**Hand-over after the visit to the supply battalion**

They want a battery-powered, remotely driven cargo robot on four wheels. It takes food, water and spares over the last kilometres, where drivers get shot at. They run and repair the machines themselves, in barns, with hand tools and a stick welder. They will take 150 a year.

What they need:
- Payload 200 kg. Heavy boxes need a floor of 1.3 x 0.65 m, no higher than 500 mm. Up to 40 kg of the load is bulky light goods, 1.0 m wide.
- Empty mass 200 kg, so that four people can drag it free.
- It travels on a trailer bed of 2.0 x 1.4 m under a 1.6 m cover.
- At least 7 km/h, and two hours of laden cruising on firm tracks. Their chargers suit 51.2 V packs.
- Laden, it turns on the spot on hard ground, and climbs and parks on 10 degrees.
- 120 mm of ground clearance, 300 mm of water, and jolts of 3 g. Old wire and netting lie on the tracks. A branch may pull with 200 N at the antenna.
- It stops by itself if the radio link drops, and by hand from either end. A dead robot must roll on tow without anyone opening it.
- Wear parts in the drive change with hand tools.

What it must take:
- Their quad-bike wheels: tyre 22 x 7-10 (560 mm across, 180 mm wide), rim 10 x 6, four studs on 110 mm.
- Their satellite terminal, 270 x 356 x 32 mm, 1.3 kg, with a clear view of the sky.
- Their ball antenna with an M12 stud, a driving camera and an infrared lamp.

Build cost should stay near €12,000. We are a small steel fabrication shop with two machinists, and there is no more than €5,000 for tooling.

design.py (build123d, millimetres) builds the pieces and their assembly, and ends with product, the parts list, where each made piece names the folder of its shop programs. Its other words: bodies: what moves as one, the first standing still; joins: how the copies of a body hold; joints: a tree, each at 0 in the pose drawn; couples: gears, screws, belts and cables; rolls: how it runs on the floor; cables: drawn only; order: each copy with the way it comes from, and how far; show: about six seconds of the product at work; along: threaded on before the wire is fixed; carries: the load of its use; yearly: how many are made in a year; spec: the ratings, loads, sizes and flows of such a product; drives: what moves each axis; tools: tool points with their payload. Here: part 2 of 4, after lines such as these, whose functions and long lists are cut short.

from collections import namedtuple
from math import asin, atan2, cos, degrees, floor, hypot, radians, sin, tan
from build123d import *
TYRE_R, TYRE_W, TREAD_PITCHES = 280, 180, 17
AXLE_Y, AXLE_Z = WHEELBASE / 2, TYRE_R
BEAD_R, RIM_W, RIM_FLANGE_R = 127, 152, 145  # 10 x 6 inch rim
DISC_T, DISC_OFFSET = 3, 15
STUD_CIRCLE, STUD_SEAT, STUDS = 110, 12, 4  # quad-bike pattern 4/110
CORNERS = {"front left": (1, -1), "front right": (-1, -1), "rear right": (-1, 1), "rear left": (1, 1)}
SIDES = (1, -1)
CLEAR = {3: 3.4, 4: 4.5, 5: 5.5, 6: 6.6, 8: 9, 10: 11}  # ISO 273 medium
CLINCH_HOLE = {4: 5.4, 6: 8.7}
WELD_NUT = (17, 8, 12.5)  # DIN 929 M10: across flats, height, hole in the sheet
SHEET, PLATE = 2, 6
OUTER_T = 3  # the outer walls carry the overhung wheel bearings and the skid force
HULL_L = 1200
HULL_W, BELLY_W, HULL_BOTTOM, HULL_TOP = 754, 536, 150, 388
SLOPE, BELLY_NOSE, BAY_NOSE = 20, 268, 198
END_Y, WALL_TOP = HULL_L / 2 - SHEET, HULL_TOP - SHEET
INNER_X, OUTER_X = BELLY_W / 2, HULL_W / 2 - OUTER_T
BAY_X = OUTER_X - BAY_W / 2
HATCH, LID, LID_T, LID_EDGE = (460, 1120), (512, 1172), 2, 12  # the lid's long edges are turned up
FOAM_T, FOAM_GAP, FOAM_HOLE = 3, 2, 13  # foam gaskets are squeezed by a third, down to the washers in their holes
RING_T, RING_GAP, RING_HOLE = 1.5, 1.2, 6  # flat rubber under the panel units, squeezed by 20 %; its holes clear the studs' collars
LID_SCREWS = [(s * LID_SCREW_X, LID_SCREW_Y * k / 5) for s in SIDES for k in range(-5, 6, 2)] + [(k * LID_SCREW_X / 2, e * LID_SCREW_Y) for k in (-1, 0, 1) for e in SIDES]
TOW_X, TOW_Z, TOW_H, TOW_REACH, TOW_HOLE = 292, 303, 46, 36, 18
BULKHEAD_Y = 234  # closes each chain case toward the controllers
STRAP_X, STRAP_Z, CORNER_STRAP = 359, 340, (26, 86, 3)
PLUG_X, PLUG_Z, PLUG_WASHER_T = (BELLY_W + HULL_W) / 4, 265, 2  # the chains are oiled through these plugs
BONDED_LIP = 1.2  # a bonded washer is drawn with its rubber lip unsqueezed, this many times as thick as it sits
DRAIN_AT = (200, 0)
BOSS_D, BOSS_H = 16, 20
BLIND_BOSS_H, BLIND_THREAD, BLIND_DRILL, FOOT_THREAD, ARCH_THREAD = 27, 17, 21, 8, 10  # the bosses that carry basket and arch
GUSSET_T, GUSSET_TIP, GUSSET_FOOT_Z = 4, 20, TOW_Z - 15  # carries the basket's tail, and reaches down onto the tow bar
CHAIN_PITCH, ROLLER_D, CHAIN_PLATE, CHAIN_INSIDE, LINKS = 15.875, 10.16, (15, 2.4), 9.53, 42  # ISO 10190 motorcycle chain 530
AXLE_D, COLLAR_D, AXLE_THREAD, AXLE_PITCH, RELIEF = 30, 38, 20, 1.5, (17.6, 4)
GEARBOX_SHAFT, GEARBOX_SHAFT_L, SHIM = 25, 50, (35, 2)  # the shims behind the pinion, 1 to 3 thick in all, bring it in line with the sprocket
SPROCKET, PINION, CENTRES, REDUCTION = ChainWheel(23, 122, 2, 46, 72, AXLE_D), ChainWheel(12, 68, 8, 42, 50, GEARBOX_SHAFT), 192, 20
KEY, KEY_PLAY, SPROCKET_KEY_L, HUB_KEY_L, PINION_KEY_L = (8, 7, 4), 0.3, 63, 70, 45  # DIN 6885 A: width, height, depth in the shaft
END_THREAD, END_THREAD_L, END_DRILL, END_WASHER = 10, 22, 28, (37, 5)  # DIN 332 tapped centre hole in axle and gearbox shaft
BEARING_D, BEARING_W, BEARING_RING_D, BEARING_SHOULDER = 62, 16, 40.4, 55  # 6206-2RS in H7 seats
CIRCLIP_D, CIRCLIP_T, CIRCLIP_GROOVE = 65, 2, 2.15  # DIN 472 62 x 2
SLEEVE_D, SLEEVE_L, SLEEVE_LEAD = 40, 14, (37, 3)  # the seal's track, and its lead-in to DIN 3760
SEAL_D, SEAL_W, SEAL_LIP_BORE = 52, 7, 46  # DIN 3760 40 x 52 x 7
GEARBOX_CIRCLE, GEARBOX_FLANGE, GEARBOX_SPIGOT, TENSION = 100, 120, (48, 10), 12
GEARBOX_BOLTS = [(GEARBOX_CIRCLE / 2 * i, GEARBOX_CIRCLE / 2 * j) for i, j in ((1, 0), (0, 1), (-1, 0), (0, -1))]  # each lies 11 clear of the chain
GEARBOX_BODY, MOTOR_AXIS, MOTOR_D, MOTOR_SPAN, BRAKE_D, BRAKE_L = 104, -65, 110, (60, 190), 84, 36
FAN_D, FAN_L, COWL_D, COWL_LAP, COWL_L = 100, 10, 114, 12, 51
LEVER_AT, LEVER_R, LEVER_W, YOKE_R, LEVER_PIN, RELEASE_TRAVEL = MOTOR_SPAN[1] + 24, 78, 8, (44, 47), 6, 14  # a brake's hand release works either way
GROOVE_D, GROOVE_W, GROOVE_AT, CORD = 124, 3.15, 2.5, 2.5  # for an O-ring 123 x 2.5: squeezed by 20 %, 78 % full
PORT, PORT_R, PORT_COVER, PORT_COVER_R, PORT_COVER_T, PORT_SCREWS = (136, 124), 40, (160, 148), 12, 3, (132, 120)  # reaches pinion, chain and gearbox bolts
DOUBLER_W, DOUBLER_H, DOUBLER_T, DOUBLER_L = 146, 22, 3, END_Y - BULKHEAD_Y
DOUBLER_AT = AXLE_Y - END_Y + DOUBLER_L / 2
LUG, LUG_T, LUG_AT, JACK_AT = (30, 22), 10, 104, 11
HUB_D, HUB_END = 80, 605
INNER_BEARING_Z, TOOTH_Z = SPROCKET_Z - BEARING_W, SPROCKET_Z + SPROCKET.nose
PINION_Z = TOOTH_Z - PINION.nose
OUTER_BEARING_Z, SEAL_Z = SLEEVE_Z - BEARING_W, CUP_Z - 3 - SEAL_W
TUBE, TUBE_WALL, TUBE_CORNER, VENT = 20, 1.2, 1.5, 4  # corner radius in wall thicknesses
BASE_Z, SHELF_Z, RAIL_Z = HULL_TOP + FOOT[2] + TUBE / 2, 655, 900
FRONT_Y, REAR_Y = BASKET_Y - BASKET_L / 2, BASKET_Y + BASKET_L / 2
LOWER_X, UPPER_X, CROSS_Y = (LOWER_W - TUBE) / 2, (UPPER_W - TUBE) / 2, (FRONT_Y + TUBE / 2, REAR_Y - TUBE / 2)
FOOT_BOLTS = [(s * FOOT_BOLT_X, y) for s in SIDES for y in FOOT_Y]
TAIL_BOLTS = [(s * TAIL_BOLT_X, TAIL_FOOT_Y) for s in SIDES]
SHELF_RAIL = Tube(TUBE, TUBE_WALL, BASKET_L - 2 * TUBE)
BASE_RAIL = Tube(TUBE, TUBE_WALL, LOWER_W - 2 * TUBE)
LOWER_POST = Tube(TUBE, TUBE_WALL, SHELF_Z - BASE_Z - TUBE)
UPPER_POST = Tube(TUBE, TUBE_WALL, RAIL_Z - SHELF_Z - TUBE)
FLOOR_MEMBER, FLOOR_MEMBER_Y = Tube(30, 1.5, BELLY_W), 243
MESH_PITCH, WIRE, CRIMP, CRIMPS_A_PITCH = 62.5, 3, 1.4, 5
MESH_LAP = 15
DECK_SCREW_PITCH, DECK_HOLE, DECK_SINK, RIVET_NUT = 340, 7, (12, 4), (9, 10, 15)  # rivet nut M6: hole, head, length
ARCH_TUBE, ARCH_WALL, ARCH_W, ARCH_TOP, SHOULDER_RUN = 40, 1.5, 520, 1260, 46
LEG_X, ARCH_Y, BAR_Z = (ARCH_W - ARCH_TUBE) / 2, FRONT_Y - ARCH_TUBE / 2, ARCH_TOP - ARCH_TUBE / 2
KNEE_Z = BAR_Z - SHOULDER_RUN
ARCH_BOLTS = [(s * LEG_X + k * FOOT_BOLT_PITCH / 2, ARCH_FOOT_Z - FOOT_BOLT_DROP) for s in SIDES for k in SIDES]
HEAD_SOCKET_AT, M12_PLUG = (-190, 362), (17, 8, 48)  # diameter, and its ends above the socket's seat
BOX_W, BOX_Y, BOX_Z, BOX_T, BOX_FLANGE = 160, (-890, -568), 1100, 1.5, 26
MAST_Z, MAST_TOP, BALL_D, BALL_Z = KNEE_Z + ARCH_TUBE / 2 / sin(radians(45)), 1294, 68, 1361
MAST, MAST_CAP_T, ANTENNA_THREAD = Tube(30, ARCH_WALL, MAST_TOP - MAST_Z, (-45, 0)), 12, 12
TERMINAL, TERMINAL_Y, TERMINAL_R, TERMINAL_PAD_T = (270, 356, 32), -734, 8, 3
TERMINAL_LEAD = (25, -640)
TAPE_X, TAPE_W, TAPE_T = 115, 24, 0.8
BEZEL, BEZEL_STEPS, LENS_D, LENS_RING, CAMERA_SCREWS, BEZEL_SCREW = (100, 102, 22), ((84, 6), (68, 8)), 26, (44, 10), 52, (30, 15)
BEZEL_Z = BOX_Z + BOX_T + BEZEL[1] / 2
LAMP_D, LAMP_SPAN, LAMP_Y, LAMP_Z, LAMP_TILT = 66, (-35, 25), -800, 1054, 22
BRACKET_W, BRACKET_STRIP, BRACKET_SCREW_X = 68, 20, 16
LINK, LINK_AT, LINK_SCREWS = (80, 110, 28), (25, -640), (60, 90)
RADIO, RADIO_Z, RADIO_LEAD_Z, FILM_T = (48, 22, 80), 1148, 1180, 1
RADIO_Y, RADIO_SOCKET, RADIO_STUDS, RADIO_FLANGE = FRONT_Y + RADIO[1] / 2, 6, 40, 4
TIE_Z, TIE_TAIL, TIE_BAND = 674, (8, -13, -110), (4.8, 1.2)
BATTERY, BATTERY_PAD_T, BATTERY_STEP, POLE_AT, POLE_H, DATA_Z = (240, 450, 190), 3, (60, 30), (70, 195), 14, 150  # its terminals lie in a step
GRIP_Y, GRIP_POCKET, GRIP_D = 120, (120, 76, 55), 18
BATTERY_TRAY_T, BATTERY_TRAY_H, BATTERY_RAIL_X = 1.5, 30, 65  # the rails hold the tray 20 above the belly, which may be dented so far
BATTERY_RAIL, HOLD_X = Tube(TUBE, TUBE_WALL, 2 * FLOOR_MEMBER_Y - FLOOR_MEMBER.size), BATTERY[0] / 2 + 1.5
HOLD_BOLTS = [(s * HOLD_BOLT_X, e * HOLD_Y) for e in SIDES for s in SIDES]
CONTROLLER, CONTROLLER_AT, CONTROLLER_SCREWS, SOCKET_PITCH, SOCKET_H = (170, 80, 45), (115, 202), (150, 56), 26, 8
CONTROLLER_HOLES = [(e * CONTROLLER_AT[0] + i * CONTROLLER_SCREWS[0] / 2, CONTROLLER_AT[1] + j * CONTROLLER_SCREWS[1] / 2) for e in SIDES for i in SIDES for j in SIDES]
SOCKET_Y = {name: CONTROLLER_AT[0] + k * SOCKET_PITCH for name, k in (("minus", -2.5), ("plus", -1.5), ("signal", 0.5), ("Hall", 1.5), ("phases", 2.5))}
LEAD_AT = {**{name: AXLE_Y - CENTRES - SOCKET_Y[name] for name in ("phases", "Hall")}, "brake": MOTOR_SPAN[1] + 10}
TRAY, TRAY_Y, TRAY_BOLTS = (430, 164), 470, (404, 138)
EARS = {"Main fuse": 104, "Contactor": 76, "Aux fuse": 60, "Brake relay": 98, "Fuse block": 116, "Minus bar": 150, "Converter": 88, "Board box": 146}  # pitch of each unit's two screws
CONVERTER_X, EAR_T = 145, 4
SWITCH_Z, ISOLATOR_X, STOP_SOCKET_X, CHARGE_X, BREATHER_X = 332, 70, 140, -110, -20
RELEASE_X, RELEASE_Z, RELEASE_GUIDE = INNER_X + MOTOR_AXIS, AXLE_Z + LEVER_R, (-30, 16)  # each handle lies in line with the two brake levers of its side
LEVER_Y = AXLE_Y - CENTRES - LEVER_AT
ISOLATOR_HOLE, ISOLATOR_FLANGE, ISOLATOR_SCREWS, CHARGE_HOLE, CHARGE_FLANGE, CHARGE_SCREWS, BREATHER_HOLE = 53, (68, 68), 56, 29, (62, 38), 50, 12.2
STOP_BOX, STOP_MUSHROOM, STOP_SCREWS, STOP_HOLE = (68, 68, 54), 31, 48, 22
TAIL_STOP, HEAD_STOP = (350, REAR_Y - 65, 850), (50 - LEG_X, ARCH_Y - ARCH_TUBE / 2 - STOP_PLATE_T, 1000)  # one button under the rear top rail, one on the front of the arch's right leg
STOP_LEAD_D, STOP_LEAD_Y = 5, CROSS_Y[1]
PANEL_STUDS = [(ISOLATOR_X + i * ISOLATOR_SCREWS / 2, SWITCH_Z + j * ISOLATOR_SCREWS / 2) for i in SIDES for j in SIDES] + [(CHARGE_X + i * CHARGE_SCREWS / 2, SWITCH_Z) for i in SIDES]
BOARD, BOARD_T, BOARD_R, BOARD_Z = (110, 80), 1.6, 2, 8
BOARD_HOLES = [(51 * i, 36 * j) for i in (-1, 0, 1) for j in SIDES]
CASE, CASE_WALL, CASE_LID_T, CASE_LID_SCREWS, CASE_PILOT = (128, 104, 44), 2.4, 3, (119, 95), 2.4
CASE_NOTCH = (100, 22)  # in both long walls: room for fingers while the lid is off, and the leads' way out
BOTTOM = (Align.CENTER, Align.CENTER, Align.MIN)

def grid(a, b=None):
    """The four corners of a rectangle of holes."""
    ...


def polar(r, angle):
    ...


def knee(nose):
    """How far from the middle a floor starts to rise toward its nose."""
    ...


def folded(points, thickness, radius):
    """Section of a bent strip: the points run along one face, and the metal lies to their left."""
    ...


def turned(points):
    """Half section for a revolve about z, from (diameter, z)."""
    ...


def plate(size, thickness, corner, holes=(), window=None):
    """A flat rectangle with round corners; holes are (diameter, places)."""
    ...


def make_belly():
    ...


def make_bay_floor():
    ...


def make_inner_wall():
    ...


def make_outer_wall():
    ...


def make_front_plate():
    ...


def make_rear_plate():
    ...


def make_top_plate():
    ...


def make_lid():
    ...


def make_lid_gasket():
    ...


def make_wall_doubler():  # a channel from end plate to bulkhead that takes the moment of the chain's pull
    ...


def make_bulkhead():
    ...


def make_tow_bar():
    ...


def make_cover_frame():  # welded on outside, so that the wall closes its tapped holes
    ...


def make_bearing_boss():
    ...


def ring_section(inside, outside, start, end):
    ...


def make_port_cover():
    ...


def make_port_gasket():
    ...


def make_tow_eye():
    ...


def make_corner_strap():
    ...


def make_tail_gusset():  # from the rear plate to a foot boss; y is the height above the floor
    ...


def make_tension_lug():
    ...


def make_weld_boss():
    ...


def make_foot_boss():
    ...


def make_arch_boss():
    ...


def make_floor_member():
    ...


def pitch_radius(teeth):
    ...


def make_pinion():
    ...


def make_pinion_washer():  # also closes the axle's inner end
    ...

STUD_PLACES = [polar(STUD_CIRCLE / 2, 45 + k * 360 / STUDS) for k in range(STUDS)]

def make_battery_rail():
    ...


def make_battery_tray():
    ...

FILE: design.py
def make_board_box():
    with BuildPart() as part:
        with BuildSketch():
            RectangleRounded(*CASE[:2], 4.5)
        extrude(amount=CASE[2])
        with BuildSketch(Plane.XY.offset(CASE_WALL)):
            RectangleRounded(CASE[0] - 2 * CASE_WALL, CASE[1] - 2 * CASE_WALL, 2)
            with Locations(*grid(*CASE_LID_SCREWS)):
                Circle(4.4, mode=Mode.SUBTRACT)
        extrude(amount=CASE[2], mode=Mode.SUBTRACT)
        with BuildSketch(Plane.XZ):
            with Locations((0, CASE[2])):
                RectangleRounded(CASE_NOTCH[0], 2 * CASE_NOTCH[1], 6)
        extrude(amount=CASE[1], both=True, mode=Mode.SUBTRACT)
        with BuildSketch():
            with Locations(*[(s * (CASE[0] / 2 + 8), 0) for s in SIDES]):
                RectangleRounded(20, 24, 2)
        extrude(amount=EAR_T)
        with Locations(*BOARD_HOLES):
            Cylinder(3.5, BOARD_Z + CASE_WALL, align=BOTTOM)
        with Locations(*[(x, y, BOARD_Z + CASE_WALL) for x, y in BOARD_HOLES], *[(x, y, CASE[2]) for x, y in grid(*CASE_LID_SCREWS)]):
            Hole(CASE_PILOT / 2, 9)
        with Locations(*[(s * EARS["Board box"] / 2, 0) for s in SIDES]):
            Hole(CLEAR[4] / 2)
    return part.part


def make_board_box_lid():  # clear, so that the status lamp shows
    return plate(CASE[:2], CASE_LID_T, 4.5, [(CLEAR[3], grid(*CASE_LID_SCREWS))])


# ---- Bought: wheels
SIDEWALL = [(RIM_FLANGE_R - 4, RIM_W / 2), (180, 89), (214, 89)]  # radius, across
CARCASS = [SIDEWALL[-1], (233, 82), (248, 71), (259, 55), (266, 36), (269, 14)]
TYRE_WALL = 6
RIM_GUARD, RIM_GUARD_R = (160, 83), 4  # a rib round each sidewall
CENTRE_KNOB = [(-33, -31), (-33, -10), (-22, 0), (-33, 10), (-33, 31), (-12, 29), (36, 10), (36, -10), (-12, -29)]  # along, across
CENTRE_SIPE = [(-27, -20), (-27, -15), (6, 0), (-27, 15), (-27, 20), (18, 2), (18, -2)]
SIDE_KNOB = [(-28, -9), (-28, 11), (-4, 16), (28, 13), (28, -14), (6, -15)]
SHOULDER_KNOB = [(-27, -11), (-27, 9), (0, 13), (27, 9), (27, -13)]
FLANK_KNOBS = [(SIDE_KNOB, (271, 51), 20, 0.3), (SHOULDER_KNOB, (249, 80), 52, 0.2)]  # outline, middle of its top, lean, lead in pitches


def both_sides(half, inset=0):
    """A half profile of the tyre, moved in toward the middle of its section, and its mirror image."""
    half = [Vector(*p) + (Vector(195, 0) - Vector(*p)).normalized() * inset for p in half]
    return half + [Vector(p.X, -p.Y) for p in half[::-1]]


def make_tyre():
    with BuildPart() as centre:
        with BuildSketch(Plane.YZ.offset(-TYRE_R - 1)):
            Polygon(*CENTRE_KNOB, align=None)
        extrude(amount=19, dir=(1, 0, 0))
        Cylinder(TYRE_R, TYRE_W, mode=Mode.INTERSECT)
        with BuildSketch(Plane.YZ.offset(-TYRE_R - 1)):
            Polygon(*CENTRE_SIPE, align=None)
        extrude(amount=7, dir=(1, 0, 0), mode=Mode.SUBTRACT)
    knobs = [(centre.part, 0)]
    for outline, (r, across), lean, lead in FLANK_KNOBS:
        with BuildPart() as knob:
            with BuildSketch(Plane((-r, 0, across), x_dir=(0, 1, 0), z_dir=(cos(radians(lean)), 0, -sin(radians(lean))))):
                Polygon(*outline, align=None)
                SlotOverall(34, 3, mode=Mode.SUBTRACT)
            extrude(amount=14)
            mirror(about=Plane.XY)
        knobs += [(solid, lead) for solid in knob.solids()]
    bead, lining = Vector(*SIDEWALL[0]), both_sides(CARCASS, TYRE_WALL)
    with BuildPart() as part:
        with BuildSketch(Plane.XZ):
            with BuildLine():
                ThreePointArc(*SIDEWALL)
                Polyline(bead, (BEAD_R + 4, bead.Y), (BEAD_R, bead.Y - 4), (BEAD_R, bead.Y - 12), (170, bead.Y + 6), lining[0])
                mirror(about=Plane.XZ)
                Polyline(*both_sides(CARCASS))
                Polyline(*lining)
            make_face()
            with Locations(*both_sides([RIM_GUARD])):
                Circle(RIM_GUARD_R)
        revolve(axis=Axis.Z)
        add([knob.rotate(Axis.Z, -360 / TREAD_PITCHES * (k + lead)) for knob, lead in knobs for k in range(TREAD_PITCHES)])
    return part.part


def make_rim():
    """Pressed steel, with a drop centre and a valve; z outward."""
    half = RIM_W / 2
    band = [(RIM_FLANGE_R, -half - 9), (RIM_FLANGE_R - 4, -half), (BEAD_R, -half), (BEAD_R, -52), (108, -40), (108, 28), (118, 36), (118, 48), (BEAD_R, 56),
            (BEAD_R, half), (RIM_FLANGE_R - 4, half), (RIM_FLANGE_R, half + 9)]
    disc = [(107, 8), (96, 4), (76, -DISC_OFFSET), (HUB_D / 2 + 0.2, -DISC_OFFSET)]
    with BuildPart() as part:
        revolve(Plane.XZ * folded(band, 2, 2), Axis.Z)
        revolve(Plane.XZ * folded([(r, z + DISC_T) for r, z in disc], DISC_T, 6), Axis.Z)
        with Locations(*[p + (0, 0, -DISC_OFFSET) for p in STUD_PLACES]):
            Hole(CLEAR[10] / 2, 2 * DISC_T)
        with Locations(Plane((112, 0, 33), z_dir=(-1, 0, 1.2))):
            Cone(6, 4, 16, align=BOTTOM)
            Cylinder(3.5, 30, align=BOTTOM)
    return part.part


def make_wheel_stud():
    with BuildPart() as part:
        knurl = STUD_SEAT + 0.1  # the straight knurl's crests are 12.3 and cut into the hub; drawn as a plain seat
        revolve(turned([(0, -4), (16, -4), (16, 0), (knurl, 0), (knurl, 9), (10, 10), (10, 29), (8, 30), (0, 30)]), Axis.Z)
    return part.part


# ---- Bought: drive
BALL_TRACK = (50, 4)  # the balls and their cage are drawn as a ridge of the inner ring, this far from each face


def make_bearing_race():
    """The outer ring with its two seals."""
    (track, edge), lip = BALL_TRACK, BEARING_RING_D + 0.06
    half = [(track + 0.06, edge - 0.03), (lip, edge - 0.03), (lip, 0.5), (BEARING_SHOULDER - 1, 0.5), (BEARING_SHOULDER - 1, 0), (BEARING_D - 2, 0), (BEARING_D, 1)]
    with BuildPart() as part:
        revolve(turned(half + [(d, BEARING_W - z) for d, z in half[::-1]]), Axis.Z)
    return part.part


def make_bearing_ring():
    track, edge = BALL_TRACK
    half = [(AXLE_D, 1), (AXLE_D + 2, 0), (BEARING_RING_D, 0), (BEARING_RING_D, edge), (track, edge)]
    with BuildPart() as part:
        revolve(turned(half + [(d, BEARING_W - z) for d, z in half[::-1]]), Axis.Z)
    return part.part


def make_circlip():
    """As it sits in its groove."""
    with BuildPart() as part:
        with BuildSketch():
            Circle(CIRCLIP_D / 2)
            with Locations((1, 0)):
                Circle(CIRCLIP_D / 2 - 4.5, mode=Mode.SUBTRACT)
            with Locations(*[polar(CIRCLIP_D / 2 - 4.5, s * 22) for s in SIDES]):
                Circle(3.5)
                Circle(1.25, mode=Mode.SUBTRACT)
            Polygon((0, 0), polar(CIRCLIP_D, -17), polar(CIRCLIP_D, 17), align=None, mode=Mode.SUBTRACT)
        extrude(amount=CIRCLIP_T)
    return part.part


def make_shaft_seal():
    with BuildPart() as part:
        case, lip = SEAL_D + 0.3, SLEEVE_D - 1.2  # as moulded
        revolve(turned([(case, 0), (case, SEAL_W), (SLEEVE_D + 2, SEAL_W), (lip, 3), (lip, 2), (SLEEVE_D + 3, 1), (SLEEVE_D + 4, 5), (SEAL_D - 3, 5), (SEAL_D - 3, 0)]), Axis.Z)
    return part.part


def make_cover_ring():
    """As it lies in its groove, the cord uncompressed."""
    with BuildPart() as part:
        Torus((GROOVE_D + CORD) / 2, CORD / 2)
    return part.part


def key(length):
    """DIN 6885 A, along z, on its floor at x = 0."""
    with BuildPart() as part:
        with BuildSketch(Plane.YZ):
            SlotOverall(length, KEY[0], rotation=90)
        extrude(amount=KEY[1])
    return part.part


def make_chain():
    """About the wheel's sprocket, z = 0 in the middle of the teeth."""
    big, small = pitch_radius(SPROCKET.teeth), pitch_radius(PINION.teeth)
    lean = degrees(asin((big - small) / CENTRES))
    first = [polar(big, 180 - k * 360 / SPROCKET.teeth) for k in range(round((90 + lean) * SPROCKET.teeth / 360) + 1)]
    last = [Vector(CENTRES, 0) + polar(small, k * 360 / PINION.teeth) for k in range(round((90 - lean) * PINION.teeth / 360), -1, -1)]
    free = LINKS // 2 - len(first) - len(last) + 2
    half = first + [first[-1] + (last[0] - first[-1]) * (k / free) for k in range(1, free)] + last
    pins = half + [Vector(p.X, -p.Y) for p in half[-2:0:-1]]
    links = [Pos((a + b) / 2) * Rot(0, 0, degrees(atan2((b - a).Y, (b - a).X))) for a, b in zip(pins, pins[1:] + pins[:1])]
    with BuildPart() as part:
        for layer, height in ((0, CHAIN_PLATE[0]), (1, CHAIN_PLATE[0] - 2)):
            with BuildSketch(Plane.XY.offset(CHAIN_INSIDE / 2 + CHAIN_PLATE[1] * layer)):
                with Locations(*links[layer::2]):
                    SlotCenterToCenter(CHAIN_PITCH, height)
            extrude(amount=CHAIN_PLATE[1])
        mirror(about=Plane.XY)
        with Locations(*pins):
            Cylinder(ROLLER_D / 2, CHAIN_INSIDE)
    return part.part


MOTOR_FRAME = Pos(0, 0, MOTOR_AXIS) * Rot(0, 90, 0)  # in the gearbox's frame; its z is the motor's axis and its -x points outward
SHAFT_SHOULDER = PINION_Z - SHIM[1] - INNER_X
SHAFT_END = SHAFT_SHOULDER + GEARBOX_SHAFT_L
PINION_KEY_AT = (SHAFT_SHOULDER + SHAFT_END) / 2


def make_gearbox():
    """About the output shaft, z = 0 on the flange."""
    with BuildPart() as part:
        with Locations((0, 0, MOTOR_AXIS)):
            Box(GEARBOX_BODY, GEARBOX_BODY, 96)
        fillet(part.edges().filter_by(Axis.Z).group_by(Axis.X)[0], 36)
        with BuildSketch():
            Circle(GEARBOX_FLANGE / 2)
        extrude(amount=-18)
        Cylinder(GEARBOX_SPIGOT[0] / 2, GEARBOX_SPIGOT[1], align=BOTTOM)
        with Locations(MOTOR_FRAME * Pos(0, 0, GEARBOX_BODY / 2)):
            Cylinder(MOTOR_D / 2, MOTOR_SPAN[0] - GEARBOX_BODY / 2, align=BOTTOM)
        revolve(turned([(0, -106), (35.06, -106), (35.06, -95.05), (88, -95.05), (88, -45), (35.06, -45), (35.06, GEARBOX_SPIGOT[1]), (0, GEARBOX_SPIGOT[1])]), Axis.Z, mode=Mode.SUBTRACT)
        with Locations(MOTOR_FRAME * Pos(0, 0, 30)):
            Cylinder(17.06 / 2, MOTOR_SPAN[0], align=BOTTOM, mode=Mode.SUBTRACT)
        with Locations(*GEARBOX_BOLTS):
            Hole(8 / 2, 16)
    return part.part


def make_gearbox_shaft():
    seat = GEARBOX_SHAFT
    with BuildPart() as part:
        revolve(turned([(0, -105.95), (35, -105.95), (35, -95), (82, -95), (82, -74), (50, -72), (35, -72), (35, SHAFT_SHOULDER), (seat, SHAFT_SHOULDER), (seat, SHAFT_END - 1),
                        (seat - 2, SHAFT_END), (END_THREAD, SHAFT_END), (END_THREAD, SHAFT_END - END_THREAD_L), (0, SHAFT_END - END_THREAD_L)]), Axis.Z)
        with Locations((GEARBOX_SHAFT / 2 - KEY[2], 0, PINION_KEY_AT)):
            add(key(PINION_KEY_L), mode=Mode.SUBTRACT)
    return part.part


def make_motor_stator():
    """Finned housing, end shields and winding, along z in the motor's frame."""
    front, back = MOTOR_SPAN
    with BuildPart() as part:
        with BuildSketch(Plane.XY.offset(front)):
            Circle(MOTOR_D / 2 - 7)
            with PolarLocations(MOTOR_D / 2 - 4.5, 24, 7.5):
                Rectangle(8, 3)
        extrude(amount=back - front)
        with Locations((0, 0, front + 5)):
            Cylinder(MOTOR_D / 2, 10)
        for name, d in (("phases", 18), ("Hall", 12)):
            with Locations(Pos(0, 0, LEAD_AT[name]) * Rot(0, -90, 0)):
                Cylinder(d / 2, -MOTOR_AXIS, align=BOTTOM)
        revolve(turned([(0, front), (17.06, front), (17.06, front + 19.9), (53, front + 19.9), (53, back - 19.9), (17.06, back - 19.9), (17.06, back), (0, back)]), Axis.Z, mode=Mode.SUBTRACT)
    return part.part


def make_motor_rotor():
    """Bevel pinion, shaft, magnet core, brake disc and fan."""
    (front, back), fan = MOTOR_SPAN, MOTOR_SPAN[1] + BRAKE_L + 2
    with BuildPart() as part:
        revolve(turned([(0, 26), (10, 26), (13, 41), (17, 42), (17, front + 20), (52, front + 20), (52, back - 20), (17, back - 20), (17, back + 8),
                        (62, back + 8), (62, back + 14), (17, back + 14), (17, fan), (FAN_D, fan), (FAN_D, fan + 1.5), (0, fan + 1.5)]), Axis.Z)
        with BuildSketch(Plane.XY.offset(fan)):
            with PolarLocations(FAN_D / 2 - 16, 8):
                Rectangle(30, 1.5)
        extrude(amount=FAN_L)
    return part.part


def make_motor_brake():
    """With the cowl that leads the fan's air over brake and fins."""
    back, inside = MOTOR_SPAN[1], COWL_D - 2
    with BuildPart() as part:
        revolve(turned([(inside, back - COWL_LAP), (COWL_D, back - COWL_LAP), (COWL_D, back + COWL_L), (0, back + COWL_L), (0, back + COWL_L - 1), (inside, back + COWL_L - 1)]), Axis.Z)
        with BuildSketch(Plane.XY.offset(back + COWL_L)):
            with GridLocations(9, 0, 7, 1):
                SlotOverall(56, 6, rotation=90)  # inlet
        extrude(amount=-1, mode=Mode.SUBTRACT)
        with Locations((0, 0, LEVER_AT)):
            Box(LEVER_W + 2, 2 * COWL_D, LEVER_W + 2 * RELEASE_TRAVEL, mode=Mode.SUBTRACT)  # the lever stands through either slot
            Cylinder(LEVER_PIN / 2, 2 * YOKE_R[1] + 2, rotation=(0, 90, 0))
        revolve(ring_section(0, BRAKE_D, back, back + BRAKE_L), Axis.Z)
        with BuildSketch(Plane.XY.offset(back)):
            with PolarLocations((BRAKE_D + inside) / 4, 4, 45):
                Rectangle((COWL_D - BRAKE_D) / 2, 4)
        extrude(amount=4)
        with Locations(Pos(BRAKE_D / 2 - 2, 0, LEAD_AT["brake"]) * Rot(0, 90, 0)):
            Cylinder(4.5, (COWL_D - BRAKE_D) / 2 + 4, align=BOTTOM)  # gland
        revolve(turned([(0, back), (18, back), (18, back + 7.7), (64, back + 7.7), (64, back + 14.3), (18, back + 14.3), (18, back + BRAKE_L), (0, back + BRAKE_L)]), Axis.Z, mode=Mode.SUBTRACT)
    return part.part


def make_brake_lever():
    """A yoke over the brake, about its pins on x; the release cable's nipple sits behind the eye in its stem."""
    inside, outside = YOKE_R
    with BuildPart() as part:
        with BuildSketch(Plane.XZ):
            Circle(outside)
            Rectangle(LEVER_W, LEVER_R + 6, align=(Align.CENTER, Align.MIN))
            Circle(inside, mode=Mode.SUBTRACT)
            Rectangle(2 * outside, outside, align=(Align.CENTER, Align.MAX), mode=Mode.SUBTRACT)
            with Locations((0, LEVER_R)):
                Circle(1.5, mode=Mode.SUBTRACT)
        extrude(amount=LEVER_W / 2, both=True)
        with Locations(*[(s * (inside + outside) / 2, 0) for s in SIDES]):
            Cylinder(LEVER_PIN, outside - inside, rotation=(0, 90, 0))
        Cylinder(LEVER_PIN / 2 + 0.05, 2 * outside, rotation=(0, 90, 0), mode=Mode.SUBTRACT)
    return part.part


def make_release_guide():
    """z = 0 on its sealing ring."""
    back, front = RELEASE_GUIDE
    with BuildPart() as part:
        revolve(turned([(0, back), (12, back), (12, -12), (16, -12), (16, front), (0, front)]), Axis.Z)
        extrude(hexagon(21), 4)
        Hole(6.1 / 2)
    return part.part


def make_release_handle():
    """Pulled out and given a quarter turn, it locks itself in its guide."""
    collar, front = RELEASE_GUIDE[0] - RELEASE_TRAVEL, RELEASE_GUIDE[1]
    with BuildPart() as part:
        revolve(turned([(0, collar - 6), (10, collar - 6), (10, collar), (6, collar), (6, front), (13, front), (13, front + 30), (0, front + 30)]), Axis.Z)
        with BuildSketch(Plane.XY.offset(front + 24)):
            SlotOverall(70, 16)
        extrude(amount=14)
        fillet(part.faces().sort_by(Axis.Z)[-1].edges(), 4)
    return part.part


# ---- Bought: mesh
def crimped_wire(length, crossing, sign):
    """Along x, with a crest at the crossing. Round wire is drawn six-sided"""
    step = MESH_PITCH / CRIMPS_A_PITCH
    crests = [crossing + k * step for k in range(floor((1 - crossing) / step) + 1, floor((length - 1 - crossing) / step) + 1)]
    height = lambda x: sign * CRIMP * (2 * abs((x - crossing) / step % 2 - 1) - 1)
    ring = [polar(WIRE / 2 / cos(radians(30)), 60 * k) for k in range(6)]
    rows = [[Vector(x, p.X, p.Y + height(x)) for p in ring] for x in (0, *crests, length)]
    quads = [(a[k], a[k - 1], b[k - 1], b[k]) for a, b in zip(rows, rows[1:]) for k in range(6)]
    return Solid(Shell([Face(Wire.make_polygon(corners)) for corners in (rows[0], rows[-1], *quads)])).fix()


def mesh(length, width, across, first):
    """A sheared panel of crimped mesh, centred in x, from y = 0; across: the number of short wires; first: where the first long wire lies."""
    start = (length - (across - 1) * MESH_PITCH) / 2
    long, short = ([crimped_wire(size, at, sign) for sign in SIDES] for size, at in ((length, start), (width, first)))
    wires = [Pos(-length / 2, first + j * MESH_PITCH) * long[j % 2] for j in range(floor((width - first) / MESH_PITCH) + 1)]
    wires += [Pos(start - length / 2 + i * MESH_PITCH, 0) * Rot(0, 0, 90) * short[1 - i % 2] for i in range(across)]
    with BuildPart() as part:
        add(wires, clean=False)
    return part.part


def make_upper_mesh():
    return mesh(SHELF_RAIL.length - 4, UPPER_POST.length + 2 * MESH_LAP, 24, 46)


def make_shelf_mesh():
    return mesh(SHELF_RAIL.length - 4, UPPER_X - LOWER_X - TUBE + 2 * MESH_LAP, 23, 24)


def make_side_mesh():
    return mesh(SHELF_RAIL.length, LOWER_POST.length, 24, 12)


def make_end_mesh():
    return mesh(BASE_RAIL.length, LOWER_POST.length, 11, 12)


# ---- Bought: what the arch carries
def make_terminal():
    with BuildPart() as part:
        Box(*TERMINAL, align=BOTTOM)
        fillet(part.edges().filter_by(Axis.Z), TERMINAL_R + 1)
        fillet(part.faces().sort_by(Axis.Z)[-1].edges(), TERMINAL_R)
        with Locations((TERMINAL_LEAD[0], TERMINAL_LEAD[1] - TERMINAL_Y, -8)):
            Cylinder(6, 8, align=BOTTOM)  # socket
    return part.part


def make_tape():
    """Wound round the terminal and its tray; x runs rearward and y up from the tray's underside."""
    top, ends = SHEET + TERMINAL_PAD_T + TERMINAL[2], [TERMINAL_Y - ARCH_Y + s * TERMINAL[1] / 2 for s in SIDES]
    with BuildPart() as part:
        with BuildSketch(mode=Mode.PRIVATE) as wound:
            Polygon((ends[0], 0), (ends[0], top), (ends[1], top), (ends[1], 0), align=None)
            fillet(wound.vertices().group_by(Axis.Y)[-1], TERMINAL_R)
        with BuildSketch():
            offset(wound.sketch, TAPE_T)
            add(wound.sketch, mode=Mode.SUBTRACT)
        extrude(amount=TAPE_W / 2, both=True)
    return part.part


def make_antenna():
    """On the mast's cap; a ribbed boot skirts the cap."""
    rise = BALL_Z - MAST_TOP - MAST_CAP_T
    with BuildPart() as part:
        revolve(turned([(0, -12), (ANTENNA_THREAD, -12), (ANTENNA_THREAD, 0), (43, 0), (43, -10), (47, -10), (49, -4), (45, 0), (50, 5), (45, 9), (50, 14), (44, 18),
                        (46, 22), (36, 26), (36, rise), (0, rise)]), Axis.Z)
        with Locations((0, 0, rise)):
            Sphere(BALL_D / 2)
    return part.part


def make_radio():  # its two fixing holes lie outside its seal
    with BuildPart() as part:
        Box(*RADIO)
        fillet(part.edges().filter_by(Axis.Z).group_by(Axis.Y)[-1], 5)
        for z in (RADIO_STUDS / 2, -RADIO_STUDS / 2):
            with Locations(Plane((0, RADIO[1] / 2, z), z_dir=(0, 1, 0))):
                CounterBoreHole(CLEAR[4] / 2, 7, RADIO[1] - RADIO_FLANGE)
            with Locations(Plane((0, -RADIO[1] / 2, z), z_dir=(0, -1, 0))):
                Hole(RING_HOLE / 2, RING_T)  # clears the stud's collar
        with Locations((0, 0, RADIO[2] / 2)):
            Cylinder(4, RADIO_SOCKET, align=BOTTOM)  # antenna socket
    return part.part


FILM_HEM, FILM_BAND = (-44, -58), 40  # the hem's height in front and behind; the top of the turns that go right round the leg
FILM_FOLDS = [(-58, -32, 38, 46), (-34, -28, 35, 44), (-20, -29, 38, 45), (-4, -28, 33, 43), (12, -29, 34, 44), (28, -29, 29, 43), (46, -36, 29, 44),
              (72, -54, 31, 40), (90, -20, 35, 33), (122, -19, 28, 27), (146, -18, 24, 24)]  # z, inner side, outer side, back
ANTENNA_LEAD_Y = MAST.size / 2 + 3


def make_film_wrap():
    """A hood of film, shut on top and open below, sheds the rain off the radio; about the leg's axis at the radio's height."""
    half, top, knee_z, mitre = ARCH_TUBE / 2, FILM_FOLDS[-1][0], KNEE_Z - RADIO_Z, ARCH_TUBE / 2 * tan(radians(22.5))

    def hood(grown):
        with BuildPart() as solid:
            for z, inner, outer, back in FILM_FOLDS:
                with BuildSketch(Plane.XY.offset(z + grown * (z == top))):
                    with Locations(((inner + outer) / 2, (back - half) / 2)):
                        RectangleRounded(outer - inner + 2 * grown, back + half + 2 * grown, 4 + grown)
            loft(ruled=True)
            with Locations((half - 1 - grown, MAST.size / 2 - grown, FILM_BAND + grown)):  # shoulder and mast are bare in front
                Box(3 * ARCH_TUBE, 2 * ARCH_TUBE, top, align=(Align.MAX, Align.MAX, Align.MIN), mode=Mode.SUBTRACT)
        return solid.part

    with BuildPart() as part:
        add(hood(FILM_T))
        add(hood(0), mode=Mode.SUBTRACT)
        split(bisect_by=Plane((0, -half, FILM_HEM[0]), z_dir=(0, FILM_HEM[0] - FILM_HEM[1], 3 * half)))
        with BuildSketch(Plane.XY.offset(FILM_HEM[0])):  # the first turn grips the leg alone, and the skirt hangs free round it
            RectangleRounded(ARCH_TUBE + 2 * FILM_T, ARCH_TUBE + 2 * FILM_T, TUBE_CORNER * ARCH_WALL + FILM_T)
        extrude(amount=-FILM_HEM[0] - RADIO[2] / 2)
        for size, start, way, length in ((ARCH_TUBE, (0, 0, FILM_HEM[1]), (0, 0, 1), knee_z + mitre - FILM_HEM[1]), (ARCH_TUBE, (0, 0, knee_z), (-1, 0, 1), top), (MAST.size, (0, 0, knee_z), (0, 0, 1), top)):
            with BuildSketch(Plane(start, z_dir=way)):  # it lies close on leg, shoulder and mast
                RectangleRounded(size, size, TUBE_CORNER * ARCH_WALL)
            extrude(amount=length, mode=Mode.SUBTRACT)
        with Locations((0, ANTENNA_LEAD_Y, top), Plane.YZ.offset(-ARCH_TUBE) * Pos(RADIO_Y - ARCH_Y, RADIO_LEAD_Z - RADIO_Z)):
            Hole(3.5, half)  # the radio's two leads
    return part.part


def tie_band(outline, head):
    """A cable tie drawn tight round an outline."""
    with BuildPart() as part:
        with BuildSketch():
            offset(outline, TIE_BAND[1])
            with Locations(head):
                Rectangle(6, 7)
            add(outline, mode=Mode.SUBTRACT)
        extrude(amount=TIE_BAND[0] / 2, both=True)
    return part.part


def make_cable_tie():
    """Its tail is not cut, and hangs down the leg's outer side."""
    head = (ARCH_TUBE / 2 + 3, 8 - ARCH_TUBE / 2)
    with BuildSketch() as leg:
        RectangleRounded(ARCH_TUBE, ARCH_TUBE, TUBE_CORNER * ARCH_WALL)
    with BuildPart() as part:
        add(tie_band(leg.sketch, head))
        with BuildSketch():
            with Locations((head[0] + 2, head[1])):
                Rectangle(*TIE_BAND[::-1])
        extrude(amount=Vector(TIE_TAIL).length, dir=TIE_TAIL)
    return part.part


def make_lead_tie():  # round a basket tube and the stop lead on its +x face
    with BuildSketch() as bundle:
        RectangleRounded(TUBE, TUBE, TUBE_CORNER * TUBE_WALL)
        with Locations((TUBE / 2 + STOP_LEAD_D / 2, 0)):
            RectangleRounded(STOP_LEAD_D + 1, STOP_LEAD_D + 1, STOP_LEAD_D / 2)
    return tie_band(bundle.sketch, (0, -TUBE / 2 - 3.5))


def make_camera():
    """z = 0 on the bezel's back."""
    with BuildPart() as part:
        with BuildSketch():
            RectangleRounded(62, 62, 5)
        extrude(amount=-34)
        revolve(turned([(0, 0), (LENS_D - 1, 0), (LENS_D - 1, 16), (LENS_D - 3, 17), (16, 17), (14, 15), (8, 16), (0, 16.5)]), Axis.Z)
        with Locations(*grid(CAMERA_SCREWS)):
            Hole(3 / 2, 9)
        with Locations((0, 0, -38)):
            Cylinder(5, 8)  # socket
    return part.part


def make_lamp():
    """About its pivot; it shines toward -z."""
    face, back = LAMP_SPAN
    with BuildPart() as part:
        revolve(turned([(0, face + 3), (LAMP_D - 9, face + 3), (LAMP_D - 7, face), (LAMP_D - 2, face), (LAMP_D, face + 2), (LAMP_D, back - 4), (LAMP_D - 8, back), (0, back)]), Axis.Z)
        with Locations((0, 0, face + 3)):
            Cylinder(7, 4)
            with PolarLocations(19, 8):
                Cylinder(3, 3)
        Cylinder(8, BRACKET_W, rotation=(0, 90, 0))
        with Locations(*[Plane.YZ.offset(s * BRACKET_W / 2) for s in SIDES]):
            Cylinder(5 / 2, 22, mode=Mode.SUBTRACT)
        with Locations((0, LAMP_D / 2, 0)):
            Cylinder(4, 12, rotation=(90, 0, 0))  # gland
    return part.part


def make_video_link():
    with BuildPart() as part:
        Box(*LINK, align=BOTTOM)
        fillet(part.edges().filter_by(Axis.Z), 5)
        with Locations(*grid(*LINK_SCREWS)):
            Cylinder(4 / 2, 9, align=BOTTOM, mode=Mode.SUBTRACT)
        with Locations(*[(x, y, LINK[2]) for x, y in LINK_SOCKETS.values()]):
            Cylinder(6, SOCKET_H, align=BOTTOM)
    return part.part


LINK_SOCKETS = {"terminal": (0, 0), "supply": (-22, -38), "camera": (0, -38), "radio": (22, -38), "lamp": (-22, 0)}


# ---- Bought: electrics
def make_battery():
    step = BATTERY[2] - BATTERY_STEP[1]
    with BuildPart() as part:
        Box(*BATTERY, align=BOTTOM)
        fillet(part.edges(), 6)
        with Locations((0, BATTERY[1] / 2, step)):
            Box(BATTERY[0], 2 * BATTERY_STEP[0], BATTERY_STEP[1], align=BOTTOM, mode=Mode.SUBTRACT)
        with BuildSketch(Plane.XY.offset(BATTERY[2])):
            with Locations(*[(0, e * GRIP_Y) for e in SIDES]):
                RectangleRounded(*GRIP_POCKET[:2], 12)
        extrude(amount=-GRIP_POCKET[2], mode=Mode.SUBTRACT)
        with Locations(*[(0, e * GRIP_Y, BATTERY[2] - GRIP_D / 2 - 1) for e in SIDES]):
            Cylinder(GRIP_D / 2, GRIP_POCKET[0], rotation=(0, 90, 0))  # a grip across each pocket
        with Locations(*[(s * POLE_AT[0], POLE_AT[1], step) for s in SIDES]):
            Cylinder(12, POLE_H - 6, align=BOTTOM)
            Cylinder(6.5, POLE_H, align=BOTTOM)  # M8 terminals
        with Locations((0, POLE_AT[1], step)):
            Box(24, 24, POLE_H, align=BOTTOM)  # charging plug
        with Locations(Plane.XZ.offset(BATTERY[1] / 2) * Pos(0, DATA_Z)):
            Cylinder(6, SOCKET_H, align=BOTTOM)  # data socket
    return part.part

def make_controller():
    """z = 0 on its cooling face, sockets toward +y."""
    with BuildPart() as part:
        Box(*CONTROLLER, align=BOTTOM)
        fillet(part.edges().filter_by(Axis.X), 3)
        with Locations((0, 0, CONTROLLER[2])):
            with GridLocations(0, 10, 1, 7):
                Box(CONTROLLER[0], 5, 8, mode=Mode.SUBTRACT)
        with Locations((0, CONTROLLER[1] / 2, CONTROLLER[2] / 2)):
            with GridLocations(SOCKET_PITCH, 0, len(SOCKET_Y) + 1, 1):
                Box(18, 2 * SOCKET_H, 16)  # one socket, for setting it up, stays capped
        with Locations(*grid(*CONTROLLER_SCREWS)):
            Cylinder(5 / 2, 11, align=BOTTOM, mode=Mode.SUBTRACT)
    return part.part


def unit(name, body, studs=(), round_body=False):
    """A unit on two screwed ears; studs are (x, y, top) of its terminals."""
    with BuildPart() as part:
        with BuildSketch():
            SlotCenterToCenter(EARS[name], 16)
        extrude(amount=EAR_T)
        with BuildSketch():
            Circle(body[0] / 2) if round_body else RectangleRounded(*body[:2], 3)
        extrude(amount=body[2])
        for x, y, top in studs:
            with Locations((x, y)):
                Cylinder(5, top, align=BOTTOM)
        with Locations(*[(s * EARS[name] / 2, 0) for s in SIDES]):
            Hole(CLEAR[4] / 2)
    return part.part


STUDS_OF = {"Main fuse": {"in": (30, 0, 32), "out": (-30, 0, 32)},
            "Contactor": {"in": (14, 8, 72), "out": (-14, 8, 72), "coil": (0, -18, 66)},
            "Aux fuse": {"in": (14, 0, 28), "out": (-14, 0, 28)},
            "Brake relay": {"in": (-28, 8, 32), "minus": (0, 8, 32), "coil": (28, 8, 32), **{name: (x, -8, 32) for name, x in zip(CORNERS, (10, -10, -30, 30))}},
            "Fuse block": {"in": (-38, 14, 40), **{name: (x, -16, 34) for name, x in zip(CORNERS, (12, -12, -36, 36))}},
            "Minus bar": {"in": (10, 0, 26), "aux": (-10, 0, 26), **{name: (x, 0, 26) for name, x in zip(CORNERS, (32, -32, -54, 54))}},
            "Converter": {"in": (-12, -26, 40), "link": (12, -26, 40), "out": (0, 26, 40)}}


def make_main_fuse():
    return unit("Main fuse", (84, 32, 20), STUDS_OF["Main fuse"].values())


def make_contactor():
    return unit("Contactor", (58, 58, 58), STUDS_OF["Contactor"].values(), True)


def make_aux_fuse():
    return unit("Aux fuse", (44, 22, 20), STUDS_OF["Aux fuse"].values())


def make_brake_relay():
    return unit("Brake relay", (80, 32, 26), STUDS_OF["Brake relay"].values())


def make_fuse_block():
    return unit("Fuse block", (98, 50, 26), STUDS_OF["Fuse block"].values())


def make_minus_bar():
    return unit("Minus bar", (130, 24, 14), STUDS_OF["Minus bar"].values())


def make_converter():
    return unit("Converter", (72, 74, 32), STUDS_OF["Converter"].values())


def make_isolator():
    """Panel units have z = 0 on their gaskets and their backs toward -z."""
    with BuildPart() as part:
        with BuildSketch():
            RectangleRounded(*ISOLATOR_FLANGE, 6)
            with Locations(*grid(ISOLATOR_SCREWS)):
                Circle(CLEAR[4] / 2, mode=Mode.SUBTRACT)
        extrude(amount=EAR_T)
        revolve(turned([(0, -36), (ISOLATOR_HOLE - 1, -36), (ISOLATOR_HOLE - 1, 12), (44, 16), (0, 16)]), Axis.Z)
        with Locations((0, 0, 23)):
            Box(12, 48, 14)
        with Locations(*[(s * 14, 0, -42) for s in SIDES]):
            Cylinder(5, 12)
    return part.part


def make_stop_button():
    with BuildPart() as part:
        with BuildSketch():
            RectangleRounded(*STOP_BOX[:2], 6)
        extrude(amount=STOP_BOX[2])
        revolve(Pos(0, 0, STOP_BOX[2]) * turned([(0, 0), (29, 0), (29, 10), (18, 10), (18, 17), (40, 17), (40, 24), (32, 29), (0, STOP_MUSHROOM)]), Axis.Z)
        with Locations((0, 0, -8)):
            Cylinder(8, 16)  # gland
        with Locations(*grid(STOP_SCREWS)):
            Cylinder(4 / 2, 9, align=BOTTOM, mode=Mode.SUBTRACT)
    return part.part


def make_charge_socket():
    with BuildPart() as part:
        with BuildSketch():
            RectangleRounded(*CHARGE_FLANGE, 8)
            with Locations(*[(s * CHARGE_SCREWS / 2, 0) for s in SIDES]):
                Circle(CLEAR[4] / 2, mode=Mode.SUBTRACT)
        extrude(amount=EAR_T)
        revolve(turned([(0, -30), (CHARGE_HOLE - 1, -30), (CHARGE_HOLE - 1, 8), (34, 8), (34, 22), (30, 24), (0, 24)]), Axis.Z)
    return part.part


def make_breather():
    with BuildPart() as part:
        revolve(turned([(0, -10), (12, -10), (12, 0), (18, 0), (18, 6), (14, 8), (0, 8)]), Axis.Z)
    return part.part


def make_cable_clip():
    """Cables run along y."""
    with BuildPart() as part:
        Box(21, 19, 1.5, align=BOTTOM)
        with BuildSketch(Plane.XZ):
            with Locations((0, 9.5)):
                RectangleRounded(21, 19, 5)
                RectangleRounded(18, 16, 3.5, mode=Mode.SUBTRACT)
        extrude(amount=3, both=True)
    return part.part


def grommet(hole, bore, sheet=BOX_T):
    """z = 0 on the sheet's outside."""
    rim = hole + 5
    with BuildPart() as part:
        revolve(turned([(bore, 2), (rim, 2), (rim, 0), (hole, 0), (hole, -sheet), (rim, -sheet), (rim, -sheet - 2), (bore, -sheet - 2)]), Axis.Z)
    return part.part


def make_panel_socket():
    """An M12 connector in an M16 hole; z = 0 on its sealing ring."""
    with BuildPart() as part:
        revolve(turned([(0, -12), (16, -12), (16, 0), (12, 0), (12, 16), (0, 16)]), Axis.Z)
        extrude(hexagon(19), 4)
    return part.part


def make_panel_plug():
    """As it sits on its socket."""
    across, mouth, end = M12_PLUG
    with BuildPart() as part:
        revolve(turned([(12, mouth), (across, mouth), (across, mouth + 14), (across - 2, mouth + 14), (across - 2, end), (0, end), (0, 16), (12, 16)]), Axis.Z)
    return part.part


# ---- Bought: fasteners
CAP_HEAD = {4: (7, 4, 3), 5: (8.5, 5, 4), 6: (10, 6, 5), 8: (13, 8, 6), 10: (16, 10, 8)}  # diameter, height, key
BUTTON_HEAD = {3: (5.7, 1.65, 2), 4: (7.6, 2.2, 2.5), 5: (9.5, 2.75, 3), 6: (10.5, 3.3, 4), 10: (17.5, 5.5, 6)}
HEXAGON = {4: (7, 2.8, 3.2), 8: (13, 5.3, 6.8), 10: (16, 6.4, 8.4), 20: (30, 12.5, 18)}  # across flats, head, nut


def hexagon(across):
    with BuildSketch() as outline:
        RegularPolygon(across / 2, 6, major_radius=False)
    return outline.sketch


def shank(d, length):
    return [(0, -length), (0.8 * d, -length), (d, 0.1 * d - length), (d, 0)]


def socket_screw(d, length, button=False):
    across, height, hex_key = (BUTTON_HEAD if button else CAP_HEAD)[d]
    head = [(across, 0.15 * height), (0.9 * across, 0.45 * height), (0.5 * across, height)] if button else [(across, 0.9 * height), (0.9 * across, height)]
    with BuildPart() as part:
        revolve(turned([*shank(d, length), (across, 0), *head, (0, height)]), Axis.Z)
        extrude(Pos(0, 0, height) * hexagon(hex_key), -0.55 * height, mode=Mode.SUBTRACT)
    return part.part


def bolt(d, length):
    with BuildPart() as part:
        revolve(turned([*shank(d, length), (0, 0)]), Axis.Z)
        extrude(hexagon(HEXAGON[d][0]), HEXAGON[d][1])
    return part.part


def tapping_screw(d, length):
    with BuildPart() as part:
        revolve(turned([(0, -length), (0.2 * d, -length), (d, 0.8 * d - length), (d, 0), (1.9 * d, 0), (1.9 * d, 0.48 * d), (1.25 * d, 0.83 * d), (0, 0.83 * d)]), Axis.Z)
        with Locations((0, 0, 0.83 * d)):
            Box(d, 0.2 * d, 0.7 * d, mode=Mode.SUBTRACT)
            Box(0.2 * d, d, 0.7 * d, mode=Mode.SUBTRACT)
    return part.part


def nut(d, across, height, collar=0):
    with BuildPart() as part:
        extrude(hexagon(across), height)
        if collar:
            with Locations((0, 0, height)):
                Cone(0.47 * across, 0.4 * across, collar, align=BOTTOM)
        Hole(d / 2)
    return part.part


def make_plug_nut():
    across, height, hole = WELD_NUT
    with BuildPart() as part:
        extrude(hexagon(across), height)
        Cylinder(hole / 2 - 0.1, 2)
        Hole(10 / 2)
    return part.part


def clinch_nut(d, across, height):
    with BuildPart() as part:
        revolve(turned([(d, -0.9), (CLINCH_HOLE[d], -0.9), (CLINCH_HOLE[d], 0), (across, 0), (across, height), (d, height)]), Axis.Z)
    return part.part


BLIND_NUT = (11, 8.5, 11.5)  # M6: across, thread, length


def blind_nut():
    """A self-clinching nut with a closed end. The sheet flows into its knurled ring, which is drawn as a tight shank"""
    (across, depth, length), ring = BLIND_NUT, CLINCH_HOLE[6] + 0.05
    with BuildPart() as part:
        revolve(turned([(6, -0.9), (ring, -0.9), (ring, 0), (across, 0), (across, 2), (8, 2), (8, length), (0, length), (0, depth), (6, depth)]), Axis.Z)
    return part.part


def make_deck_nut():
    """A rivet nut, its head flush at z = 0. The fold that setting raises under the tube's wall is left off"""
    hole, head, length = RIVET_NUT
    with BuildPart() as part:
        revolve(turned([(7, 0), (head, 0), (hole + 0.05, (hole + 0.05 - head) / 2), (hole + 0.05, -5), (hole - 0.2, -6), (hole - 0.2, -length), (6, -length), (6, -5), (7, -5)]), Axis.Z)
    return part.part


def weld_stud(d, length):
    """As welded, with the collar at its foot."""
    with BuildPart() as part:
        revolve(turned([(0, 0), (d + 1.5, 0), (d + 1.5, 0.2 * d), (d, 0.3 * d), (d, length - 0.1 * d), (0.8 * d, length), (0, length)]), Axis.Z)
    return part.part


def washer(bore, across, thickness):
    with BuildPart() as part:
        Cylinder(across / 2, thickness, align=BOTTOM)
        Hole(bore / 2)
    return part.part


# ---- Places
X, Y, Z = Vector(1, 0, 0), Vector(0, 1, 0), Vector(0, 0, 1)
FLIP = Rot(180, 0, 0)


def at(origin, z, x=None):
    return Plane(origin, x_dir=x, z_dir=z).location


def corners(*places):
    return [corner * place for corner in CORNER for place in places]


def spread(frame, points, z=0, turn=Location()):
    return [frame * Pos(x, y, z) * turn for x, y, *_ in map(tuple, points)]


def slope_frame(e):
    """On the inside of the belly's slope, y up the slope; e is -1 in front and 1 behind."""
    rise = HULL_BOTTOM + (TRAY_Y - knee(BELLY_NOSE)) * tan(radians(SLOPE)) + SHEET / cos(radians(SLOPE))
    return at((0, e * TRAY_Y, rise), (0, -e * sin(radians(SLOPE)), cos(radians(SLOPE))), X * e)


CORNER = [at((0, e * AXLE_Y, AXLE_Z), X * s, Y * -e) for s, e in CORNERS.values()]
OUT = [X * s for s, _ in CORNERS.values()]
GEARBOX = Pos(CENTRES, 0, INNER_X)
FRONT, REAR = at((0, -HULL_L / 2, 0), -Y, X), at((0, HULL_L / 2, 0), Y, -X)  # the end plates' outsides, y up
SLOPES = [slope_frame(e) for e in SIDES]
POWER, CONTROL = (frame * Pos(0, 0, BOSS_H + SHEET) for frame in SLOPES)  # the trays' tops
FLOOR_Z = HULL_BOTTOM + SHEET
BEZEL_FRAME = at((0, BOX_Y[0] + BEZEL[2], BEZEL_Z), -Y, X)
LAMP = Pos(0, LAMP_Y, LAMP_Z) * Rot(-LAMP_TILT, 0, 0)
BOX_FLOOR = Pos(0, 0, BOX_Z)
PANEL_PLACES = spread(REAR, [(-x, z) for x, z in PANEL_STUDS])
PLUG_PLACES = [end * Pos(s * PLUG_X, PLUG_Z) for end in (FRONT, REAR) for s in SIDES] + [Pos(*DRAIN_AT, HULL_BOTTOM) * FLIP]
BEHIND = Pos(0, 0, -SHEET) * FLIP  # the far face of a hull sheet
JACK = at((CENTRES - GEARBOX_FLANGE / 2, 0, INNER_X - JACK_AT), -X, Y)  # where the jack screw bears on the gearbox
LUG_GAP = CENTRES - GEARBOX_FLANGE / 2 - LUG_AT
BEARINGS = (Pos(0, 0, INNER_BEARING_Z), Pos(0, 0, OUTER_BEARING_Z))
PINION_END, AXLE_END = Pos(CENTRES, 0, PINION_Z + PINION.length), BEARINGS[0] * FLIP  # where the end washers lie
PORT_FRAME = Pos(CENTRES, 0, HULL_W / 2)
PORT_HOLES = spread(PORT_FRAME, grid(*PORT_SCREWS))
SOCKET_SEATS = [FRONT * Pos(*HEAD_SOCKET_AT), REAR * Pos(-STOP_SOCKET_X, SWITCH_Z)]
RELEASE_SEATS = spread(REAR, [(-s * RELEASE_X, RELEASE_Z) for s in SIDES])
LEVERS = [Vector(s * RELEASE_X, e * LEVER_Y, AXLE_Z) for s, e in CORNERS.values()]
CONTROLLER_SEATS = [at((s * HULL_W / 2, y, z), X * s) for s in SIDES for y, z in CONTROLLER_HOLES]
STOPS = [at(TAIL_STOP, Y, -X), at(HEAD_STOP, -Y, X)]
LEAD_TIES = [at(((TAIL_STOP[0] + UPPER_X) / 2, STOP_LEAD_Y, RAIL_Z), X, -Z), at((UPPER_X, STOP_LEAD_Y, (SHELF_Z + RAIL_Z) / 2), Z, -X),
             at((LOWER_X + 80, STOP_LEAD_Y, SHELF_Z), X, -Z), *[at((LOWER_X, STOP_LEAD_Y, (BASE_Z + SHELF_Z) / 2 + k * 60), Z, X) for k in SIDES],
             at((STOP_SOCKET_X + 80, STOP_LEAD_Y, BASE_Z), X, -Z)]
RADIO_SEATS = [at((LEG_X, FRONT_Y, RADIO_Z + k * RADIO_STUDS / 2), Y, X) for k in SIDES]
DECK_Z, ON_RING = BASE_Z + TUBE / 2, Pos(0, 0, RING_GAP)

if __name__ == "__main__":
    cover_screw, tray_screw, unit_screw, small_screw = socket_screw(6, 14), socket_screw(6, 12), socket_screw(4, 10), socket_screw(4, 8, True)
    end_screw, arch_screw, foot_screw = socket_screw(END_THREAD, 25), socket_screw(10, 20), socket_screw(8, 20)
    lid_screw, side_screw, plug, camera_screw = socket_screw(6, 12, True), socket_screw(5, 10, True), socket_screw(10, 12, True), socket_screw(3, 20, True)
    gearbox_bolt, jack_screw, case_screw, deck_screw = bolt(8, 20), bolt(8, 45), tapping_screw(2.9, 9.5), socket_screw(6, 20, True)
    lock_nut = {d: nut(d, across, height, max(0.3 * d, 1.8)) for d, (across, _, height) in HEXAGON.items()}
    clinch_4, blind_6, spacer, stud_4, end_washer = clinch_nut(4, 7.9, 2), blind_nut(), washer(6.4, 12, FOAM_GAP), weld_stud(4, 12), make_pinion_washer()

    def each(piece, places):
        return [place * piece for place in places]

    assembly = Compound(children=[
        at((0, 0, HULL_BOTTOM), -X, -Y) * make_belly(),  # Belly-1
        *each(make_bay_floor(), [at((s * BAY_X, 0, HULL_BOTTOM), X, Y) for s in SIDES]),  # Bay floor
        *each(make_inner_wall(), [at((s * INNER_X, 0, AXLE_Z), X * s, Y * s) for s in SIDES]),  # Inner wall
        *each(make_outer_wall(), [at((s * OUTER_X, 0, AXLE_Z), X * s, Y * s) for s in SIDES]),  # Outer wall
        FRONT * Pos(0, 0, -SHEET) * make_front_plate(),  # Front plate-1
        at((0, HULL_L / 2, 0), -Y, X) * make_rear_plate(),  # Rear plate-1
        Pos(0, 0, WALL_TOP) * make_top_plate(),  # Top plate-1
        *each(make_floor_member(), [at((INNER_X, e * FLOOR_MEMBER_Y, FLOOR_Z + FLOOR_MEMBER.size / 2), -X, -Y) for e in SIDES]),  # Floor member
        *each(make_battery_rail(), [at((s * BATTERY_RAIL_X, -s * BATTERY_RAIL.length / 2, FLOOR_Z + TUBE / 2), Y * s, -Z) for s in SIDES]),  # Battery rail
        at((0, 0, FLOOR_Z + TUBE), X, Y) * make_battery_tray(),  # Battery tray-1
        *each(make_wall_doubler(), corners(at((DOUBLER_AT, 0, INNER_X + SHEET), X, Y))),  # Wall doubler
        *each(make_bulkhead(), [at((s * BAY_X, e * BULKHEAD_Y, (FLOOR_Z + WALL_TOP) / 2), Y * -e, X) for s, e in CORNERS.values()]),  # Bulkhead
        *each(make_tow_bar(), [at((s * (BAY_X + DOUBLER_T / 2), e * END_Y, TOW_Z), Y * -e, X) for s, e in CORNERS.values()]),  # Tow bar
        *each(make_bearing_boss(), corners(Pos(0, 0, INNER_X + SHEET))),  # Bearing boss
        *each(make_cover_frame(), corners(Pos(0, 0, HULL_W / 2))),  # Cover frame
        *each(make_tension_lug(), corners(at((LUG_AT, 0, INNER_X), X, -Y))),  # Tension lug
        *each(make_tow_eye(), [end * at((s * TOW_X - PLATE / 2, TOW_Z, 0), X, Z) for end in (FRONT, REAR) for s in SIDES]),  # Tow eye
        *each(make_corner_strap(), spread(FRONT, [(s * STRAP_X, STRAP_Z) for s in SIDES])),  # Corner strap
        *each(make_weld_boss(), [p for frame in SLOPES for p in spread(frame, grid(*TRAY_BOLTS))] + spread(Location(), HOLD_BOLTS, FLOOR_Z)),  # Weld boss
        *each(make_foot_boss(), spread(Location(), FOOT_BOLTS, WALL_TOP - BLIND_BOSS_H) + spread(Location(), TAIL_BOLTS, HULL_TOP - BLIND_BOSS_H)),  # Foot boss
        *each(make_tail_gusset(), [at((x - GUSSET_T / 2, HULL_L / 2, 0), X, Y) for x, _ in TAIL_BOLTS]),  # Tail gusset
        *each(make_arch_boss(), spread(FRONT, ARCH_BOLTS, -SHEET - BLIND_BOSS_H)),  # Arch boss
        *each(make_plug_nut(), [place * BEHIND for place in PLUG_PLACES]),  # Plug nut
        *each(blind_6, spread(Location(), LID_SCREWS, WALL_TOP, FLIP)),  # Lid nut
        *each(blind_6, corners(*[hole * Pos(0, 0, -OUTER_T) * FLIP for hole in PORT_HOLES])),  # Port nut
        *each(stud_4, PANEL_PLACES),  # Panel stud
        *each(washer(10.5, 20, BONDED_LIP * PLUG_WASHER_T), PLUG_PLACES),  # Plug washer
        *each(plug, [place * Pos(0, 0, PLUG_WASHER_T) for place in PLUG_PLACES]),  # Plug
        Pos(0, 0, HULL_TOP) * make_lid_gasket(),  # Lid gasket-1
        *each(spacer, spread(Location(), LID_SCREWS, HULL_TOP)),  # Lid spacer
        at((0, 0, HULL_TOP + FOAM_GAP), -Y, X) * make_lid(),  # Lid-1
        *each(lid_screw, spread(Location(), LID_SCREWS, HULL_TOP + FOAM_GAP + LID_T)),  # Lid screw
        *each(make_port_gasket(), corners(PORT_FRAME)),  # Port gasket
        *each(spacer, corners(*PORT_HOLES)),  # Port spacer
        *each(make_port_cover(), corners(PORT_FRAME * Pos(0, 0, FOAM_GAP))),  # Port cover
        *each(socket_screw(6, 14, True), corners(*[hole * Pos(0, 0, FOAM_GAP + PORT_COVER_T) for hole in PORT_HOLES])),  # Port screw

        *each(make_gearbox(), corners(GEARBOX)),  # Gearbox
        *each(make_gearbox_shaft(), corners(GEARBOX)),  # Gearbox shaft
        *each(make_motor_stator(), corners(GEARBOX * MOTOR_FRAME)),  # Motor stator
        *each(make_motor_rotor(), corners(GEARBOX * MOTOR_FRAME)),  # Motor rotor
        *each(make_motor_brake(), corners(GEARBOX * MOTOR_FRAME)),  # Motor brake
        *each(make_brake_lever(), [Pos(pivot) for pivot in LEVERS]),  # Brake lever
        *each(washer(8.4, 16, 1.6), corners(*spread(GEARBOX, GEARBOX_BOLTS, SHEET + DOUBLER_T))),  # Gearbox washer
        *each(gearbox_bolt, corners(*spread(GEARBOX, GEARBOX_BOLTS, SHEET + DOUBLER_T + 1.6))),  # Gearbox bolt
        *each(jack_screw, corners(JACK * Pos(0, 0, 45))),  # Jack screw
        *each(nut(8, HEXAGON[8][0], HEXAGON[8][2]), corners(JACK * Pos(0, 0, LUG_GAP))),  # Jack nut
        *each(washer(GEARBOX_SHAFT + 0.1, *SHIM), corners(GEARBOX * Pos(0, 0, SHAFT_SHOULDER))),  # Pinion shim
        *each(key(PINION_KEY_L), corners(GEARBOX * Pos(GEARBOX_SHAFT / 2 - KEY[2], 0, PINION_KEY_AT))),  # Pinion key
        *each(make_pinion(), corners(Pos(CENTRES, 0, PINION_Z))),  # Pinion
        *each(end_washer, corners(PINION_END)),  # Pinion washer
